Hand-over from the visit to a workshop that taps steel plate on tapping arms and drills.

Operators break M8 taps in blind holes and lose time at every tap change. They need a quick-change tap collet with a built-in overload clutch, for M8 taps only. We expect to sell 10,000 a year.

**It must fit**
- Their size 1 quick-change chuck. This takes a 19 mm g6 shank reaching 22.5 mm behind the chuck's nose. The shank needs a ball groove with a 15.8 mm root and 2.5 mm radius, centred 4.1 mm from its end. Two slots in the nose take lugs 10 mm wide, 4 mm high and 25.5 mm overall.
- JIS M8 taps: 6.2 mm shank, 5.0 mm square, 8 mm long.

**What it must do**
- These taps cut at about 6 N m and break at about 30 N m. The slip torque must be settable from 8 to 12 N m, in steps of 0.75 N m or finer, with hand tools, and must stay where it is set.
- At the highest setting anyone can reach, it must still slip below 25 N m.
- It must hold at least as much in reverse as forward, to back a jammed tap out.
- It runs at up to 500 rpm and may slip for 3 seconds at a time.
- It sees up to 300 N of push or pull along its axis.
- Taps are changed by hand without tools, with no more than 30 N.

**Limits**
- No more than 45 mm across, 37 mm ahead of the chuck's nose (without the tap), and 250 g.
- It works among cutting oil and chips. The toolroom must be able to strip and clean it.

The maker is a tool-holder works. It will not buy forging dies or moulds for a single size, and assembly is by hand at a bench.

**Design reasoning**

## The window between cutting and breaking

The tap cuts at 6 N m and breaks at 30 N m. I aim for 10 N m at the middle setting and size the torque path for 20 N m, because someone will turn the adjuster fully in and then reverse.

Torque enters at the chuck's slots and leaves at the tap's square. Push and pull should bypass the clutch's springs, so that feed force hardly alters the slip torque.

## Which clutch fits around a 19 mm shank

| Option | At the brief's limits | Verdict |
|---|---|---|
| Friction plates | Mean radius about 14 mm. At 900 N and a friction of 0.1, a face carries 900 × 0.1 × 0.014 = 1.3 N m, so 12 N m needs ten faces. Torque triples if friction goes from 0.05 to 0.15 | Out |
| Balls pressed axially into a flange on the tap holder | The springs give way by the full ball climb, and their thrust runs through the turning holder | Out |
| Balls pressed radially into pockets, by a second row of balls | The inward forces cancel, and the springs give way by less than the climb | Chosen |

## Ball pairs at 45 degrees

Nine drive balls of 4.763 mm sit in radial holes of a drive ring and press into pockets around the tap holder. Ahead of each, and further out, lies an equal pressure ball in an axial slot. The springs push the pressure balls rearward, and each meets its drive ball at 45 degrees.

Nine balls leave 1.7 mm of ring between holes at the bore; ten would leave 1.1 mm.

The pockets are 1.92 mm deep and the track between them 0.6 mm, so a drive ball climbs 1.32 mm while the washer gives only 0.93 mm.

The forward ramp is 40 degrees. At its foot, without friction, the clutch holds 490 N × tan 40° × 9.96 mm = 4.1 N m. The rising spring force, the slope's turn towards the ball and friction in grease bring this to an estimated 10 N m, still to be tested. The reverse ramp is 45 degrees, for an estimated 11 N m.

At 20 N m the thinnest ring of the holder that carries torque, between pocket floors (radius 7.58 mm) and spring pocket (radius 5 mm), sees about 36 MPa in shear, and 61 MPa at a dry clutch's 34 N m.

## Springs, setting and a hard stop

Four disc springs, 30.5 × 19.3 × 1 mm with a 0.8 mm cone, face alternate ways. For a deflection s in mm, each gives 1,726 × s × [(0.8 − s)(0.8 − s/2) + 1] N.

| State | s | Force |
|---|---|---|
| Middle setting, at rest | 0.20 mm | 490 N |
| Middle setting, balls on the crests | 0.43 mm | 907 N |
| Nut at its stop, balls on the crests | 0.53 mm | 1,050 N |

The last state uses 67% of the cone. Axially pressed balls with the same climb would use (0.8 + 0.4 + 1.32) / 3.2 = 79%.

An M33 × 1 nut, turned with a pin spanner, sets the preload. The end of the casing's thread relief stops it 0.4 turn beyond the middle setting. Eight notches give an estimated 1 N m each, too coarse for the brief. A second lock hole, 67.5 degrees from the first, is one and a half notches away and halves the step. A sprung wire ring drops its leg through either hole into a notch.

The stop lies 3.2 notches beyond the middle setting, so the clutch reaches an estimated 13.2 N m forward and 13.2 × 11 / 10 = 14.5 N m in reverse. At a friction of 0.15 that becomes 14.5 × 15 / 10 = 22 N m, still below 25 at nominal sizes. A stop at 0.8 turn would allow 18 and 27 N m. Four discs at DIN 2093's upper height, 0.1 mm over, allow slightly more, so each washer must be ground to suit its stack.

## Holding a tap without tools

A clamping screw needs a key, so it is out. Three 3.5 mm balls in a sliding bush wedge between the tap's shank and a 9 degree cone in the holder. They lock once friction exceeds tan 4.5° = 0.08, and pulling tightens them.

At rest the balls stand 0.16 mm inside the tap's radius. Pressing the bush 2.5 mm lets them spread 0.40 mm, which clears the tap by 0.23 mm. The bush's spring rises from 6 to 11 N over that stroke (2.05 N/mm, from 3 to 5.5 mm of compression).

The balls can sink far enough to pass the holder's 12 mm guide, so they cannot keep the bush in. A wire snap ring on its tail does that.

## Where push and pull go

Push runs from the tap to the holder, then through a 20.2 mm collar into the drive ring, the casing's 2 mm lip and the chuck's nose. The collar bears on 35 mm², so 300 N gives 8.5 MPa. Pull runs from the grip balls to the cone and out through the shank's groove.

The lugs are part of the drive ring, so the press fit in the casing carries no drive torque.

## Pieces, materials and processes

At 10,000 a year without forging dies, the round pieces are turned and the flat ones blanked.

| Piece | Material | Process | What it asks of the shape |
|---|---|---|---|
| Tap holder | 20MnCr5 | Turn, mill, broach, harden, grind | Pilot through to the rear bore; 2.5 mm groove radius for a 5 mm ball mill; relief at the collar |
| Drive ring | 20MnCr5 | Turn, mill, drill, harden, grind | Slots open to the outside, closed by the casing |
| Casing | 20MnCr5 | Turn from tube, drill, harden, grind | Seat smaller than the thread's core |
| Release bush | 20MnCr5 | Turn, drill, harden, grind | Ball holes drilled to depth |
| Thrust washer | 20MnCr5 | Blank, harden, grind | Flat, ground to suit its disc stack |
| Adjusting nut | 42CrMo4 | Turn from tube, mill | Round-ended notches |
| Disc springs (4) | Spring steel | Blank, press, harden | One thickness, shallow cone |
| Lock ring | Spring steel | Bend from wire | Bend radius of 2 mm on 1 mm wire |
| Bush spring | Spring steel | Coil | 0.8 mm wire, three active coils |

Bought: eighteen 4.763 mm balls, three 3.5 mm balls, and a DIN 7993 B12 snap ring.

The 11 mm rear bore shortens the broached length and removes 11 g more than the pilot alone would, about a third of what the mass limit leaves spare.

## Building it by hand

1. Stick the grip balls into the bush with grease and fit the snap ring.
2. Put the bush spring in place and bring holder and bush together until the ring clicks into its recess.
3. Grease the track, slide the drive ring over the shank and insert the drive balls from outside.
4. Press the casing over the ring, up to its lip.
5. From the front, add the pressure balls, washer, discs and nut. The clutch takes 2 ml of lithium EP grease in all.
6. Set the torque on a tester and fit the lock ring.

## Against the brief

| Target | Verdict |
|---|---|
| Chuck | Met: 18.99 mm shank, within g6; groove and lugs to size |
| Tap | Met: 0.05 mm play on the shank, 0.15 mm on the square |
| 8 to 12 N m, steps of 0.75 N m | To be tested; estimated half step 0.5 N m, and 13.2 N m at the nut's stop, but only 9.2 N m there at a friction of 0.05 |
| Setting stays put | To be tested; the leg blocks the nut |
| Below 25 N m at the highest setting | Missed when the grease fails: about 34 N m when dry, even at the middle setting. To be tested greased; estimated 14.5 N m in reverse, and 22 N m at a friction of 0.15, or over 27 with tall discs unless the washer is ground to suit |
| Reverse at least equal to forward | To be tested; estimated 11 against 10 N m |
| 500 rpm, 3 s of slip | To be tested; 12 N m × 52 rad/s = 630 W, about 19 K averaged over the steel |
| 300 N push | Met: 8.5 MPa at the collar, against a yield above 600 MPa, and about 20 N per mm of edge where the tap's shank stops in its countersink, which a land 0.04 mm wide carries |
| 300 N pull | Missed: it dents tap and cone; see below |
| Tap change within 30 N | To be tested; the spring needs 11 N, and a wedged tap an estimated 11 to 26 N |
| 45 mm across | Met: 38.4 mm, swung over the lock ring's bend |
| 37 mm ahead of the chuck | Met: 33 mm |
| 250 g | Met: 220 g |
| Oil and chips, cleaning | Missed: no seals keep the cutting oil out of the clutch's grease. Cleaning is to be tested; it comes apart from the front |

Weak spots:
- **Torque follows the grease.** At the middle setting I estimate 7 N m at a friction of 0.05 and 15 at 0.15. At 0.05 the nut's stop allows only 13.2 × 7 / 10 = 9.2 N m, so 12 N m is then out of reach. A deeper stop would allow 22 × 12 / 9.2 = 29 N m at 0.15, so flatter ramps with stronger springs, which lean less on friction, must be worked out. Run dry, about 34 N m, it no longer protects the tap. It must be greased and set on a tester. Before release, seals must keep the grease in and the cutting oil out. Collets run in cutting oil must then slip below 25 N m with the adjuster fully in.
- **Ball on ball is hard pressed.** It reaches about 5.1 GPa at rest and 6.1 GPa at the nut's stop, above the usual 4.2 GPa. The balls will bed in, so the torque is checked at each service. That is no cure: pressure pieces with hollow seats must replace the pressure balls and bring it below 4.2 GPa.
- **A hard pull marks the tap.** 100 N on each grip ball wedges it with 100 / tan 4.5° = 1.3 kN, enough to dent shank and cone. Jaws that spread this load have to take the balls' place before release.
- **Nothing is sealed.** Only close fits keep the grease in and the chips out. Oil can enter along the holder, through the bores of the nut and the drive ring, and through the nut's thread, which the lock notches lay open. A seal for each has to be worked out, with its drag on the slip torque. The one behind the thread needs a longer nut, and only 4 mm of length is left. The model doesn't have these seals yet.

design.py (build123d, millimetres) builds the pieces and their assembly, and ends with product, the parts list, where each made piece names the folder of its shop programs. Its other words: bodies: what moves as one, the first standing still; joins: how the copies of a body hold; joints: a tree, each at 0 in the pose drawn; after: joints that move first; holds_by: the pair that keeps a setting, or hand, or load; flexible: thin and springy; stops: copies that meet at the end of a range; followers: pushed along until they touch; springs: their two ends; order: each copy with the way it comes from, and how far; show: about six seconds of the product at work; comes_out: pulls right out; part_of: the larger machine; in_place: wound, tied or threaded where it sits; limbs: a latch, tab or flap that bends as part of its piece; yearly: how many are made in a year; spec: the ratings, loads, sizes and flows of such a product; aside: pushed off its place meanwhile; fills: oil, gas, sand, potting or vacuum in a vessel, not drawn.

FILE: design.py
"""Quick-change tap collet GT12 with overload clutch, for JIS M8 taps. Front is the tap end, at the bottom."""
from math import asin, atan, cos, degrees, radians, sin, sqrt, tan

from build123d import *


STEEL = "case-hardening steel 20MnCr5"
TAP_SHANK, TAP_SQUARE = 6.2, 5.0  # tap M8, JIS B 4430
TAP_PLAY, SQUARE_PLAY = 0.05, 0.15
EDGE, CHAMFER, SEAM = 0.3, 0.4, 0.2
RELIEF_DEPTH, RELIEF_R = 0.2, 0.6  # at ground shoulders

# Casing; its band is ground bright after blackening
CASING_D, CASING_L, CASING_Z, CASING_CHAMFER = 37, 26, 7, 0.5
BAND_L, WAIST_D, NOSE_D, LIP_BORE = 13, 36, 35.4, 25.7
KNURL_D, KNURL_Z, KNURL_L = 36.8, 4, 6.6
KNURL_PITCH, KNURL_DEPTH, KNURL_TEETH, KNURL_ROWS, KNURL_FLANK = 1.2, 0.3, 96, 6, 40
WIRE_GROOVE_Z, WIRE_GROOVE_R, WIRE_GROOVE_D = 2.4, 0.75, 34.4
LIP_T, SEAT_D, SEAT_LEAD, RELIEF_W, CASING_BORE = 2, 31.5, 1, 2, 32
THREAD_D, THREAD_PITCH, THREAD_L = 33, 1, 4.6  # M33 x 1; its length places the nut's stop
THREAD_RELIEF_D, THREAD_RELIEF_W = 33.3, 1.5  # its 45 degree end stops the nut while the clutch can still slip
THREAD_PLAY = 0.1  # casing and nut are each cut this much deeper on the diameter, for 6H/6g
LOCK_HOLE_D, LEG_ANGLE, SECOND_HOLE = 1.3, 45, 67.5  # the second hole gives half steps

# Drive ring; the lugs enter the slots of a size 1 quick-change chuck
LUG_D, LUG_W, LUG_H, LUG_CHAMFER = 25.5, 10, 4, 0.6
RING_BORE, RING_T, RING_TIGHT = 19.05, 8.5, 0.05
COUNTERBORE_D, COUNTERBORE_L = 20.4, 1
BALL_HOLE_D, RADIAL_HOLE_Z = 4.85, 4.5  # also the width of the pressure balls' slots, which the casing closes

# Tap holder; the shank is quick-change size 1, 19 g6
SHANK_D, SHANK_L, REAR_BORE = 18.99, 22.5, 11
RIM_D, RIM_R = 18.7, 0.8
GROOVE_D, GROOVE_R, GROOVE_FROM_END, GROOVE_FLANK, FLANK_R = 15.8, 2.5, 4.1, 40, 1.5
COLLAR_D, COLLAR_T, COLLAR_PLAY, COLLAR_RELIEF_W = 20.2, 1.2, 0.1, 1
GUIDE_D, MOUTH_L, GUIDE_L = 12, 2.2, 11
MOUTH_D, LEAD_ANGLE = 13.6, 30  # the mouth and the back of the cone close the snap ring on its way in
CONE_L, CONE_ANGLE, CONE_LAND = 5.5, 9, 1
RECESS_D, RECESS_L, SPRING_SEAT_D = 13, 5.5, 10
EXIT_ANGLE = 55  # the snap ring stops on this ramp; prising the flange with about 150 N draws the bush out for cleaning
SQUARE_L, SQUARE_R, PILOT_D, SQUARE_LEAD_D = 9, 0.5, 5.3, 7.3  # the countersink leads the tap's square in

BALLS, BALL_D, PAIR_ANGLE = 9, 4.763, 45  # balls of 3/16 inch
TRACK_DEPTH, TRACK_R = 0.6, 2.5  # the groove hugs the balls, in the pockets too
RAMP_ANGLE, REVERSE_ANGLE, CREST_R = 40, 45, 0.7  # a pocket's flanks, and their blend into the track
WASHER_D, WASHER_BORE, WASHER_T = 31.5, 19.3, 1.3
DISCS, DISC_D, DISC_BORE, DISC_T, DISC_CONE = 4, 30.5, 19.3, 1, 0.8  # the end discs bear with their outer rims
DISC_PRELOAD = 0.2  # each disc is pressed this much flatter: 490 N, and 900 N as the balls pass a crest

# Adjusting nut and lock ring
NUT_L, NUT_BORE, NUT_CHAMFER, NUT_RECESS_D, NUT_RECESS_L = 6.5, 19.2, 0.7, 22.5, 1.5
NOTCHES, NOTCH_W, NOTCH_L, NOTCH_DEPTH = 8, 1.5, 3, 3.5
SPANNER_D, SPANNER_CIRCLE, SPANNER_DEPTH = 2.5, 27, 3
WIRE_D = 1
HOOP_ANGLE, LEG_BEND_R = 315, 2
LEG_R, LEG_L = 16.6, 2.4  # the leg runs straight from the notch into the casing's wall
PRISED_ARC, PRISED_ANGLE = 75, 8  # the end of the ring swings this far to lift its leg from the nut

# Release bush, grip balls, snap ring and spring
FLANGE_D, FLANGE_T, FLANGE_CHAMFER = 17.5, 2.3, 0.6
BUSH_L, BUSH_PLAY, STROKE = 18.3, 0.05, 2.5
GRIP_BALLS, GRIP_BALL_D, GRIP_HOLE_D, GRIP_Z = 3, 3.5, 3.6, 9.9
GRIP_HOLE_DEPTH, DRILL_POINT = 2.85, 118  # the point leaves lips that keep the ball from falling into the bore
SNAP_WIRE, SNAP_GAP = 1, 5  # DIN 7993 B12; it slides in a plain recess of its groove's diameter
SNAP_GROOVE_D, SNAP_GROOVE_W = 9.9, 1.1  # the ring sinks flush on its way in
SPRING_D, SPRING_WIRE, SPRING_COILS, SPRING_FREE, SPRING_L = 9.5, 0.8, 3, 12, 9

# Heights in the product
HOLDER_Z = FLANGE_T + STROKE
RING_Z = CASING_Z + CASING_L - LIP_T - RING_T
DRIVE_BALL_Z = RING_Z + RADIAL_HOLE_Z
PRESSURE_BALL_Z = DRIVE_BALL_Z - BALL_D * sin(radians(PAIR_ANGLE))
WASHER_Z = PRESSURE_BALL_Z - BALL_D / 2 - WASHER_T
DISC_H = DISC_T + DISC_CONE
DISC_PITCH = DISC_H - DISC_PRELOAD
STACK_Z = WASHER_Z - DISCS * DISC_PITCH
WIRE_Z = CASING_Z + WIRE_GROOVE_Z
SNAP_Z = HOLDER_Z + GUIDE_L + SNAP_WIRE / 2 / sin(radians(EXIT_ANGLE))

# Sizes that follow
HOLDER_L = CASING_Z + CASING_L + SHANK_L - HOLDER_Z
SHOULDER_Z = RING_Z + COUNTERBORE_L - COLLAR_PLAY - HOLDER_Z
TRACK_Z = DRIVE_BALL_Z - HOLDER_Z
SQUARE_Z = BUSH_L + SPRING_L - HOLDER_Z
CONE_D = GUIDE_D + 2 * CONE_L * tan(radians(CONE_ANGLE))
CONE_Z = MOUTH_L + CONE_L
LEAD_Z = (MOUTH_D - GUIDE_D) / 2 / tan(radians(LEAD_ANGLE))
BACK_Z = CONE_Z + CONE_LAND + (CONE_D - GUIDE_D) / 2 / tan(radians(LEAD_ANGLE))
EXIT_Z = GUIDE_L + (RECESS_D - GUIDE_D) / 2 / tan(radians(EXIT_ANGLE))
RING_D, RING_H = SEAT_D + RING_TIGHT, RING_T + LIP_T + LUG_H
KNURL_END, BAND_Z, LIP_Z = KNURL_Z + KNURL_L, CASING_L - BAND_L, CASING_L - LIP_T
KNURL_ROW = KNURL_L / (KNURL_ROWS + 0.5)
BUSH_D = GUIDE_D - BUSH_PLAY
STOP_Z = THREAD_L + THREAD_RELIEF_W
NUT_IN = CASING_Z + STOP_Z + (THREAD_RELIEF_D - THREAD_D) / 2 + NUT_CHAMFER - STACK_Z
NUT_RANGE = [360 * (CASING_Z - STACK_Z) / THREAD_PITCH, 360 * NUT_IN / THREAD_PITCH]  # off its thread, to its stop
SNAP_GROOVE_Z = SNAP_Z + SNAP_WIRE / 2 - SNAP_GROOVE_W
PRESSURE_BALL_R = (SEAT_D - BALL_HOLE_D) / 2
DRIVE_BALL_R = PRESSURE_BALL_R - BALL_D * cos(radians(PAIR_ANGLE))
POCKET_DEPTH = SHANK_D / 2 + BALL_D / 2 - DRIVE_BALL_R
TRACK_FLOOR_R, CLIMB = SHANK_D / 2 - TRACK_DEPTH, POCKET_DEPTH - TRACK_DEPTH
LIFT = sqrt(BALL_D**2 - (PRESSURE_BALL_R - DRIVE_BALL_R - CLIMB) ** 2) - (DRIVE_BALL_Z - PRESSURE_BALL_Z)
GRIP_BALL_R = GUIDE_D / 2 + (GRIP_Z - HOLDER_Z - MOUTH_L) * tan(radians(CONE_ANGLE)) - GRIP_BALL_D / 2 / cos(radians(CONE_ANGLE))
HOOP_R = (WIRE_GROOVE_D + WIRE_D) / 2
LOCK_HOLE_ANGLES = LEG_ANGLE, LEG_ANGLE + SECOND_HOLE
TANGENT_L = sqrt(LEG_R**2 + LEG_BEND_R**2 - (HOOP_R - LEG_BEND_R) ** 2)  # from the leg's bend to the hoop
LEG_TURN = 90 + degrees(atan(LEG_BEND_R / LEG_R) + atan(TANGENT_L / (HOOP_R - LEG_BEND_R)))

CORNER, STANDING = (Align.MIN, Align.MIN), (Align.CENTER, Align.CENTER, Align.MIN)
UP, DOWN = [0, 0, 1], [0, 0, -1]
PAIRS, GRIPS = range(1, BALLS + 1), range(1, GRIP_BALLS + 1)


def at(*points):
    """The corners of the sketch that lie at these points."""
    return [vertices().sort_by_distance(point)[0] for point in points]


def polar(r, angle, z=0):
    return [r * cos(radians(angle)), r * sin(radians(angle)), z]


def radial(k, count, r=1, z=0):
    """A point on the k-th of count spokes."""
    return polar(r, 360 * (k - 1) / count, z)


def shank_end():
    """Half section of the shank's end: the groove for the chuck's balls, its flank and the rounded rim."""
    centre = Vector(GROOVE_D / 2 + GROOVE_R, HOLDER_L - GROOVE_FROM_END)
    root = centre - Vector(polar(GROOVE_R, GROOVE_FLANK))
    flank = Vector(SHANK_D / 2, root.Y - (SHANK_D / 2 - root.X) / tan(radians(GROOVE_FLANK)))
    rim = Vector(RIM_D / 2, centre.Y + sqrt(GROOVE_R**2 - (centre.X - RIM_D / 2) ** 2))
    with BuildSketch() as end:
        with BuildLine():
            RadiusArc(root, rim, GROOVE_R)
            Polyline(rim, (rim.X, HOLDER_L), (0, HOLDER_L), (0, flank.Y - FLANK_R), flank - (0, FLANK_R), flank, root)
        make_face()
        fillet(at(rim, (rim.X, HOLDER_L)), RIM_R)
        fillet(at(flank), FLANK_R)
    return end.sketch


def track_floor():
    """The floor of the ball track: each pocket has a ramp that right-hand tapping climbs, and a steeper one for reverse."""
    with BuildSketch() as pocket:
        with BuildLine():
            seat = CenterArc((0, 0), TRACK_R, 180 - REVERSE_ANGLE, REVERSE_ANGLE + RAMP_ANGLE)
            Polyline(seat @ 1, seat @ 1 + (seat % 1) * TRACK_R, seat @ 0 - (seat % 0) * TRACK_R, seat @ 0)
        make_face()
    with BuildSketch() as floor:
        Circle(TRACK_FLOOR_R)
        with PolarLocations(SHANK_D / 2 - POCKET_DEPTH + TRACK_R, BALLS):
            add(pocket.sketch, mode=Mode.SUBTRACT)
        fillet([v for v in vertices() if abs(Vector(v).length - TRACK_FLOOR_R) < 0.001], CREST_R)
    return floor.sketch.wire()


def ball_track():
    """The round groove that follows that floor."""
    path = track_floor()
    with BuildPart() as track:
        with BuildSketch(Plane(path @ 0, x_dir=(path % 0).cross(Vector(UP)), z_dir=path % 0)):
            with Locations((TRACK_R, 0)):
                Circle(TRACK_R)
            Rectangle(2 * POCKET_DEPTH + EDGE, 2 * TRACK_R, mode=Mode.INTERSECT)
        sweep(path=path)
    return Location((0, 0, TRACK_Z)) * track.part


def knurl_tooth():
    """One diamond of the knurl, pointing along x; its foot sinks into the round below it."""
    half_width, half_length, foot = 0.95 * KNURL_PITCH / 2, 0.95 * KNURL_ROW, 0.02
    with BuildPart() as tooth:
        with BuildSketch(Plane.YZ.offset(-foot)):
            Polygon((half_width, 0), (0, half_length), (-half_width, 0), (0, -half_length), align=None)
        extrude(amount=KNURL_DEPTH + foot, taper=KNURL_FLANK)
    return tooth.part


def make_tap_holder():
    r, guide, cone, recess, seat, pilot, rear = (d / 2 for d in (SHANK_D, GUIDE_D, CONE_D, RECESS_D, SPRING_SEAT_D, PILOT_D, REAR_BORE))
    end, track, lead = shank_end(), ball_track(), SQUARE_LEAD_D / 2
    with BuildPart() as holder:
        with BuildSketch(Plane.XZ):
            Rectangle(r, end.bounding_box().min.Y, align=CORNER)
            add(end)
            with Locations((0, SHOULDER_Z - COLLAR_T)):
                Rectangle(COLLAR_D / 2, COLLAR_T, align=CORNER)
            with Locations((r - RELIEF_DEPTH, SHOULDER_Z)):
                Rectangle(r, COLLAR_RELIEF_W, align=CORNER, mode=Mode.SUBTRACT)
            Polygon(
                (0, 0), (MOUTH_D / 2, 0), (guide, LEAD_Z),
                (guide, MOUTH_L), (cone, CONE_Z), (cone, CONE_Z + CONE_LAND), (guide, BACK_Z),  # locking cone
                (guide, GUIDE_L), (recess, EXIT_Z), (recess, GUIDE_L + RECESS_L),  # the snap ring slides in this recess
                (seat, GUIDE_L + RECESS_L), (seat, SQUARE_Z), (lead, SQUARE_Z), (pilot, SQUARE_Z + lead - pilot),  # spring seat
                (pilot, SQUARE_Z + SQUARE_L), (rear, SQUARE_Z + SQUARE_L), (rear, HOLDER_L), (0, HOLDER_L),
                align=None, mode=Mode.SUBTRACT)
            chamfer(at((r, 0), (rear, HOLDER_L)), CHAMFER)
        revolve(axis=Axis.Z)
        with BuildSketch(Plane.XY.offset(SQUARE_Z)):  # drives the tap's square
            RectangleRounded(TAP_SQUARE + SQUARE_PLAY, TAP_SQUARE + SQUARE_PLAY, SQUARE_R)
        extrude(amount=SQUARE_L, mode=Mode.SUBTRACT)
        add(track, mode=Mode.SUBTRACT)
    return holder.part


def make_drive_ring():
    r, lug, bore, counterbore = (d / 2 for d in (RING_D, LUG_D, RING_BORE, COUNTERBORE_D))
    with BuildPart() as ring:
        with BuildSketch(Plane.XZ):
            Polygon((counterbore, 0), (r, 0), (r, RING_T), (lug, RING_T), (lug, RING_H), (bore, RING_H),
                    (bore, COUNTERBORE_L), (counterbore, COUNTERBORE_L), align=None)
            chamfer(at((r, RING_T), (lug, RING_H), (bore, RING_H)), LUG_CHAMFER)
            chamfer(at((r, 0)), EDGE)
        revolve(axis=Axis.Z)
        with BuildSketch(Plane.XY.offset(RING_H - LUG_H)):  # two lugs are left standing
            Circle(r)
            Rectangle(RING_D, LUG_W, mode=Mode.SUBTRACT)
        extrude(amount=LUG_H, mode=Mode.SUBTRACT)
        with Locations((0, 0, RADIAL_HOLE_Z)), PolarLocations(PRESSURE_BALL_R, BALLS):
            Cylinder(BALL_HOLE_D / 2, PRESSURE_BALL_R, rotation=(0, 90, 0), mode=Mode.SUBTRACT)
        with BuildSketch(), PolarLocations(r, BALLS):
            SlotCenterToCenter(2 * (r - PRESSURE_BALL_R), BALL_HOLE_D)
        extrude(amount=RADIAL_HOLE_Z, mode=Mode.SUBTRACT)
    return ring.part


def make_casing():
    r, nose, knurl, waist = (d / 2 for d in (CASING_D, NOSE_D, KNURL_D, WAIST_D))
    lip, seat, bore, thread, run_out = (d / 2 for d in (LIP_BORE, SEAT_D, CASING_BORE, THREAD_D, THREAD_RELIEF_D))
    root, relief, tooth = knurl - KNURL_DEPTH, seat + RELIEF_DEPTH, knurl_tooth()
    rows = [Location((0, 0, KNURL_Z + (k + 0.75) * KNURL_ROW), (0, 0, 180 * k / KNURL_TEETH)) for k in range(KNURL_ROWS)]
    with BuildPart() as casing:
        with BuildSketch(Plane.XZ):
            Polygon(
                (thread, 0), (nose, 0), (nose, KNURL_Z - knurl + nose), (root, KNURL_Z - KNURL_DEPTH), (root, KNURL_END + KNURL_DEPTH),
                (waist, KNURL_END + knurl - waist), (waist, BAND_Z - r + waist), (r, BAND_Z), (r, CASING_L),  # waist and band
                (lip, CASING_L), (lip, LIP_Z), (relief, LIP_Z), (relief, LIP_Z - RELIEF_W + SEAT_LEAD),
                (seat, LIP_Z - RELIEF_W), (seat, LIP_Z - RING_T), (bore, LIP_Z - RING_T - SEAT_LEAD),  # the drive ring's seat
                (bore, STOP_Z + run_out - bore), (run_out, STOP_Z), (run_out, THREAD_L), (thread, THREAD_L), align=None)  # the nut's stop
            chamfer(at((r, CASING_L), (lip, LIP_Z), (nose, 0)), CASING_CHAMFER)
            chamfer(at((thread, 0), (lip, CASING_L)), SEAM)
            fillet(at((relief, LIP_Z)), RELIEF_R)
            with Locations((WIRE_GROOVE_D / 2 + WIRE_GROOVE_R, WIRE_GROOVE_Z)):
                Circle(WIRE_GROOVE_R, mode=Mode.SUBTRACT)
        revolve(axis=Axis.Z)
        with Locations([Location(polar(r, a, WIRE_GROOVE_Z), (0, 0, a)) for a in LOCK_HOLE_ANGLES]):
            Cylinder(LOCK_HOLE_D / 2, r, rotation=(0, 90, 0), mode=Mode.SUBTRACT)
        with Locations(rows), PolarLocations(root, KNURL_TEETH):
            add(tooth)
    return casing.part


def make_adjusting_nut():
    r, bore, recess = THREAD_D / 2, NUT_BORE / 2, NUT_RECESS_D / 2
    with BuildPart() as nut:
        with BuildSketch(Plane.XZ):
            Polygon((recess, 0), (r, 0), (r, NUT_L), (bore, NUT_L), (bore, NUT_RECESS_L), (recess, NUT_RECESS_L), align=None)
            chamfer(at((r, 0), (r, NUT_L)), NUT_CHAMFER)
            chamfer(at((recess, 0), (bore, NUT_L)), EDGE)
        revolve(axis=Axis.Z)
        with BuildSketch(), PolarLocations(r, NOTCHES):
            SlotOverall(2 * NOTCH_L, NOTCH_W)
        extrude(amount=NOTCH_DEPTH, mode=Mode.SUBTRACT)
        with PolarLocations(SPANNER_CIRCLE / 2, 2, 180 / NOTCHES):
            Cylinder(SPANNER_D / 2, SPANNER_DEPTH, align=STANDING, mode=Mode.SUBTRACT)
    return nut.part


def make_release_bush():
    r, flange, bore = BUSH_D / 2, FLANGE_D / 2, (TAP_SHANK + TAP_PLAY) / 2
    point = GRIP_HOLE_D / 2 / tan(radians(DRILL_POINT / 2))
    with BuildPart() as bush:
        with BuildSketch(Plane.XZ):
            Polygon((bore, 0), (flange, 0), (flange, FLANGE_T), (r, FLANGE_T), (r, BUSH_L), (bore, BUSH_L), align=None)
            chamfer(at((bore, 0), (flange, FLANGE_T)), FLANGE_CHAMFER)
            chamfer(at((flange, 0)), EDGE)
            chamfer(at((r, BUSH_L)), CHAMFER)
            with Locations((SNAP_GROOVE_D / 2, SNAP_GROOVE_Z), (r - RELIEF_DEPTH, FLANGE_T)):
                Rectangle(r, SNAP_GROOVE_W, align=CORNER, mode=Mode.SUBTRACT)
        revolve(axis=Axis.Z)
        with Locations((0, 0, GRIP_Z)), PolarLocations(r - GRIP_HOLE_DEPTH, GRIP_BALLS), Locations(Rot(0, 90, 0)):
            Cylinder(GRIP_HOLE_D / 2, r, align=STANDING, mode=Mode.SUBTRACT)
            Cone(GRIP_HOLE_D / 2, 0, point, rotation=(180, 0, 0), align=STANDING, mode=Mode.SUBTRACT)
    return bush.part


def make_thrust_washer():
    with BuildPart() as washer:
        Cylinder(WASHER_D / 2, WASHER_T, align=STANDING)
        Hole(WASHER_BORE / 2)
    return washer.part


def make_disc_spring():
    # Drawn unloaded, so it stands into the next piece by its preload; fitted, it lies flatter
    r, bore, half = DISC_D / 2, DISC_BORE / 2, DISC_H / 2
    with BuildPart() as disc:
        with BuildSketch(Plane.XZ):
            Polygon((r, -half), (r, DISC_T - half), (bore, half), (bore, half - DISC_T), align=None)
        revolve(axis=Axis.Z)
    return disc.part


def make_lock_ring():
    # The hoop runs against the way the nut backs off, so the nut draws the leg in and can't push it out
    with BuildPart() as ring:
        with BuildLine() as path:
            leg = Line((LEG_R - LEG_L, 0), (LEG_R, 0))
            bend = JernArc(leg @ 1, leg % 1, LEG_BEND_R, LEG_TURN)
            run = PolarLine(bend @ 1, TANGENT_L, LEG_TURN)
            JernArc(run @ 1, run % 1, HOOP_R, HOOP_ANGLE)
        with BuildSketch(Plane.YZ.offset(LEG_R - LEG_L)):
            Circle(WIRE_D / 2)
        sweep(path=path.line)
    return ring.part


def make_bush_spring():
    with BuildPart() as spring:
        Cylinder(SPRING_D / 2, SPRING_L, align=STANDING)
        Hole(SPRING_D / 2 - SPRING_WIRE)
    return spring.part


def make_snap_ring():
    gap = degrees(2 * asin(SNAP_GAP / GUIDE_D))
    with BuildPart() as ring:
        Torus(GUIDE_D / 2, SNAP_WIRE / 2, major_angle=360 - gap, rotation=(0, 0, gap / 2))
    return ring.part


def make_ball(d):
    with BuildPart() as ball:
        Sphere(d / 2)
    return ball.part


if __name__ == "__main__":
    ball, grip_ball, disc = make_ball(BALL_D), make_ball(GRIP_BALL_D), make_disc_spring()
    assembly = Compound(children=[
        Location((0, 0, HOLDER_Z)) * make_tap_holder(),  # Tap holder-1
        Location((0, 0, CASING_Z)) * make_casing(),  # Casing-1
        Location((0, 0, RING_Z)) * make_drive_ring(),  # Drive ring-1
        *[Location(radial(k, BALLS, DRIVE_BALL_R, DRIVE_BALL_Z)) * ball for k in PAIRS],  # Drive ball
        *[Location(radial(k, BALLS, PRESSURE_BALL_R, PRESSURE_BALL_Z)) * ball for k in PAIRS],  # Pressure ball
        Location((0, 0, WASHER_Z)) * make_thrust_washer(),  # Thrust washer-1
        *[Location((0, 0, WASHER_Z - (k + 0.5) * DISC_PITCH), (180 * (k + 1), 0, 0)) * disc for k in range(DISCS)],  # Disc spring
        Location((0, 0, STACK_Z - NUT_L), (0, 0, LEG_ANGLE)) * make_adjusting_nut(),  # Adjusting nut-1
        Location((0, 0, WIRE_Z), (0, 0, LEG_ANGLE)) * make_lock_ring(),  # Lock ring-1
        Location((0, 0, 0)) * make_release_bush(),  # Release bush-1
        *[Location(radial(k, GRIP_BALLS, GRIP_BALL_R, GRIP_Z)) * grip_ball for k in GRIPS],  # Grip ball
        Location((0, 0, SNAP_Z)) * make_snap_ring(),  # Snap ring-1
        Location((0, 0, BUSH_L)) * make_bush_spring(),  # Bush spring-1
    ])

product = {
    "name": "Quick-change tap collet GT12 with overload clutch, JIS M8",
    "yearly": 10000,
    "part_of": "tapping machine",
    "pieces": {
        # Both are black all over, then ground bright on the holder's shank and cone and the casing's band and seat
        "Tap holder": {"folder": "tap_holder", "material": STEEL, "finish": "ground steel", "inside": "blackened steel"},
        "Casing": {"folder": "casing", "material": STEEL, "finish": "blackened steel",
                   "threads": [{"male": False, "d": THREAD_D, "pitch": THREAD_PITCH, "from": [0, 0, 0], "to": [0, 0, THREAD_L]}]},
        "Drive ring": {"folder": "drive_ring", "material": STEEL, "finish": "blackened steel"},
        "Release bush": {"folder": "release_bush", "material": STEEL, "finish": "blackened steel"},
        "Adjusting nut": {"folder": "adjusting_nut", "material": "alloy steel 42CrMo4", "finish": "blackened steel",
                          "threads": [{"male": True, "d": THREAD_D, "pitch": THREAD_PITCH, "from": [0, 0, 0], "to": [0, 0, NUT_L]}]},
        "Thrust washer": {"folder": "thrust_washer", "material": STEEL, "finish": "ground steel"},
        "Disc spring": {"folder": "disc_spring", "material": "spring steel", "finish": "blackened steel", "flexible": True},
        "Lock ring": {"folder": "lock_ring", "material": "spring steel", "finish": "blackened steel", "flexible": True},
        "Bush spring": {"folder": "bush_spring", "material": "spring steel", "finish": "phosphated steel"},
        "Drive ball": {"bought": f"BALL {BALL_D}"},
        "Pressure ball": {"bought": f"BALL {BALL_D}"},
        "Grip ball": {"bought": f"BALL {GRIP_BALL_D}"},
        "Snap ring": {"bought": "round wire snap ring DIN 7993 B12, in a bore 12, wire 1", "material": "spring steel",
                      "finish": "steel, oiled", "grams": 0.2, "flexible": True},
    },
    "bodies": {
        "holder": ["Tap holder-1"],
        "casing": ["Casing-1", "Drive ring-1", "Lock ring-1"],
        "bush": ["Release bush-1", "Snap ring-1"],
        # The pressure balls lie loose in the drive ring and only bear on the washer
        "washer": ["Thrust washer-1", *[f"Pressure ball-{k}" for k in PAIRS]],
        "nut": ["Adjusting nut-1"],
        **{f"drive ball {k}": [f"Drive ball-{k}"] for k in PAIRS},
        **{f"grip ball {k}": [f"Grip ball-{k}"] for k in GRIPS},
    },
    "joins": [["Drive ring-1", "Casing-1", "press"], ["Snap ring-1", "Release bush-1", "snap"]],
    "joints": [
        {"name": "slip", "type": "hinge", "on": "holder", "moves": "casing", "at": [0, 0, DRIVE_BALL_Z], "axis": DOWN,
         "holds_by": ["Drive ball-1", "Tap holder-1"]},
        {"name": "release", "type": "slide", "on": "holder", "moves": "bush", "at": [0, 0, GRIP_Z], "axis": UP, "range": [0, STROKE]},
        *[{"name": f"spread {k}", "type": "slide", "on": "bush", "moves": f"grip ball {k}", "at": radial(k, GRIP_BALLS, GRIP_BALL_R, GRIP_Z),
           "axis": radial(k, GRIP_BALLS), "range": [0, STROKE * tan(radians(CONE_ANGLE))], "holds_by": "load"} for k in GRIPS],
        {"name": "set", "type": "screw", "on": "casing", "moves": "nut", "at": [0, 0, STACK_Z], "axis": UP, "pitch": THREAD_PITCH,
         "range": NUT_RANGE, "comes_out": True, "after": {"unlock": PRISED_ANGLE}, "holds_by": ["Lock ring-1", "Adjusting nut-1"]},
        *[{"name": f"climb {k}", "type": "slide", "on": "casing", "moves": f"drive ball {k}",
           "at": radial(k, BALLS, DRIVE_BALL_R, DRIVE_BALL_Z), "axis": radial(k, BALLS), "range": [0, CLIMB]} for k in PAIRS],
        {"name": "lift", "type": "slide", "on": "casing", "moves": "washer", "at": [0, 0, WASHER_Z], "axis": DOWN, "range": [0, LIFT]},
    ],
    # The whole ring flexes and slips round in its groove as its leg is prised straight out, and it can be taken right off
    "limbs": [{"name": "unlock", "of": "Lock ring-1", "box": [[polar(HOOP_R, PRISED_ARC)[0], -WIRE_D, -WIRE_D], [CASING_D, CASING_D, WIRE_D]],
               "at": polar(HOOP_R, LEG_ANGLE + PRISED_ARC, WIRE_Z), "axis": UP, "range": [0, PRISED_ANGLE]}],
    "stops": [{"joint": "release", "at": 0, "between": ["Snap ring-1", "Tap holder-1"]},
              {"joint": "release", "at": STROKE, "between": ["Release bush-1", "Tap holder-1"]},
              {"joint": "set", "at": NUT_RANGE[1], "between": ["Adjusting nut-1", "Casing-1"]}],
    "followers": [
        *[{"joint": f"climb {k}", "between": [f"Drive ball-{k}", "Tap holder-1"], "toward": -1} for k in PAIRS],
        {"joint": "lift", "between": ["Pressure ball-1", "Drive ball-1"], "toward": -1},
        # The tap's shank keeps the grip balls out against the cone
        *[{"joint": f"spread {k}", "between": [f"Grip ball-{k}", "Tap holder-1"], "toward": 1} for k in GRIPS],
    ],
    "springs": [
        {"copy": "Bush spring-1", "from": ["bush", [0, 0, BUSH_L]], "to": ["holder", [0, 0, BUSH_L + SPRING_L]]},
        # The discs bear on each other; these are the ends of the whole stack
        *[{"copy": f"Disc spring-{k + 1}", "from": ["nut", [0, 0, STACK_Z]], "to": ["washer", [0, 0, WASHER_Z]]} for k in range(DISCS)],
    ],
    "fills": [{"in": "Casing-1", "of": "lithium EP grease NLGI 2 with MoS2", "litres": 0.002}],
    "order": [
        # Built front upward: the spring is dropped into the holder, and the bush follows until its ring clicks
        {"put": ["Release bush-1"]},
        *[{"put": [f"Grip ball-{k}"], "from": radial(k, GRIP_BALLS), "travel": 10} for k in GRIPS],  # stuck in with grease
        {"put": ["Snap ring-1"], "from": UP, "travel": 10},
        {"put": ["Bush spring-1"], "from": UP, "travel": 15},
        {"put": ["Tap holder-1"], "from": UP, "travel": 30,
         "aside": {f"Grip ball-{k}": radial(k, GRIP_BALLS, (BUSH_D - GRIP_BALL_D) / 2 - GRIP_BALL_R) for k in GRIPS}},
        {"put": ["Drive ring-1"], "from": UP, "travel": 35},  # its bore, holes and slots and the ball track are packed with grease
        *[{"put": [f"Drive ball-{k}"], "from": radial(k, BALLS), "travel": 10} for k in PAIRS],
        {"put": ["Casing-1"], "from": UP, "travel": 50},
        {"put": [f"Pressure ball-{k}" for k in PAIRS], "from": DOWN, "travel": 30},
        {"put": ["Thrust washer-1"], "from": DOWN, "travel": 30},
        *[{"put": [f"Disc spring-{k + 1}"], "from": DOWN, "travel": 30} for k in range(DISCS)],
        {"put": ["Adjusting nut-1"], "from": DOWN, "travel": 20},  # screwed in, and set on a torque tester
        {"put": ["Lock ring-1"], "in_place": "opened"},
    ],
    "show": [{"move": {"release": STROKE}, "seconds": 1}, {"move": {"release": 0}, "seconds": 0.8},
             {"move": {"slip": 360}, "seconds": 4.2, "steady": True}],
    "spec": {
        "size": [37, 37, 55.5], "grams": 220,
        "mates": [["Tap holder-1", "quick-change size 1 shank 19"], ["Drive ring-1", "quick-change size 1 lugs"],
                  ["Release bush-1", "JIS M8 tap shank 6.2"], ["Tap holder-1", "JIS M8 tap square 5"]],
        "work": [{"drive": "release", "by": "finger", "out": "release", "travel": STROKE}],
        "loads": [{"joint": "slip", "newton_metres": 20}, {"on": "Tap holder-1", "newtons": 300, "way": UP}],  # covers reverse slip with the nut at its stop
    },
}
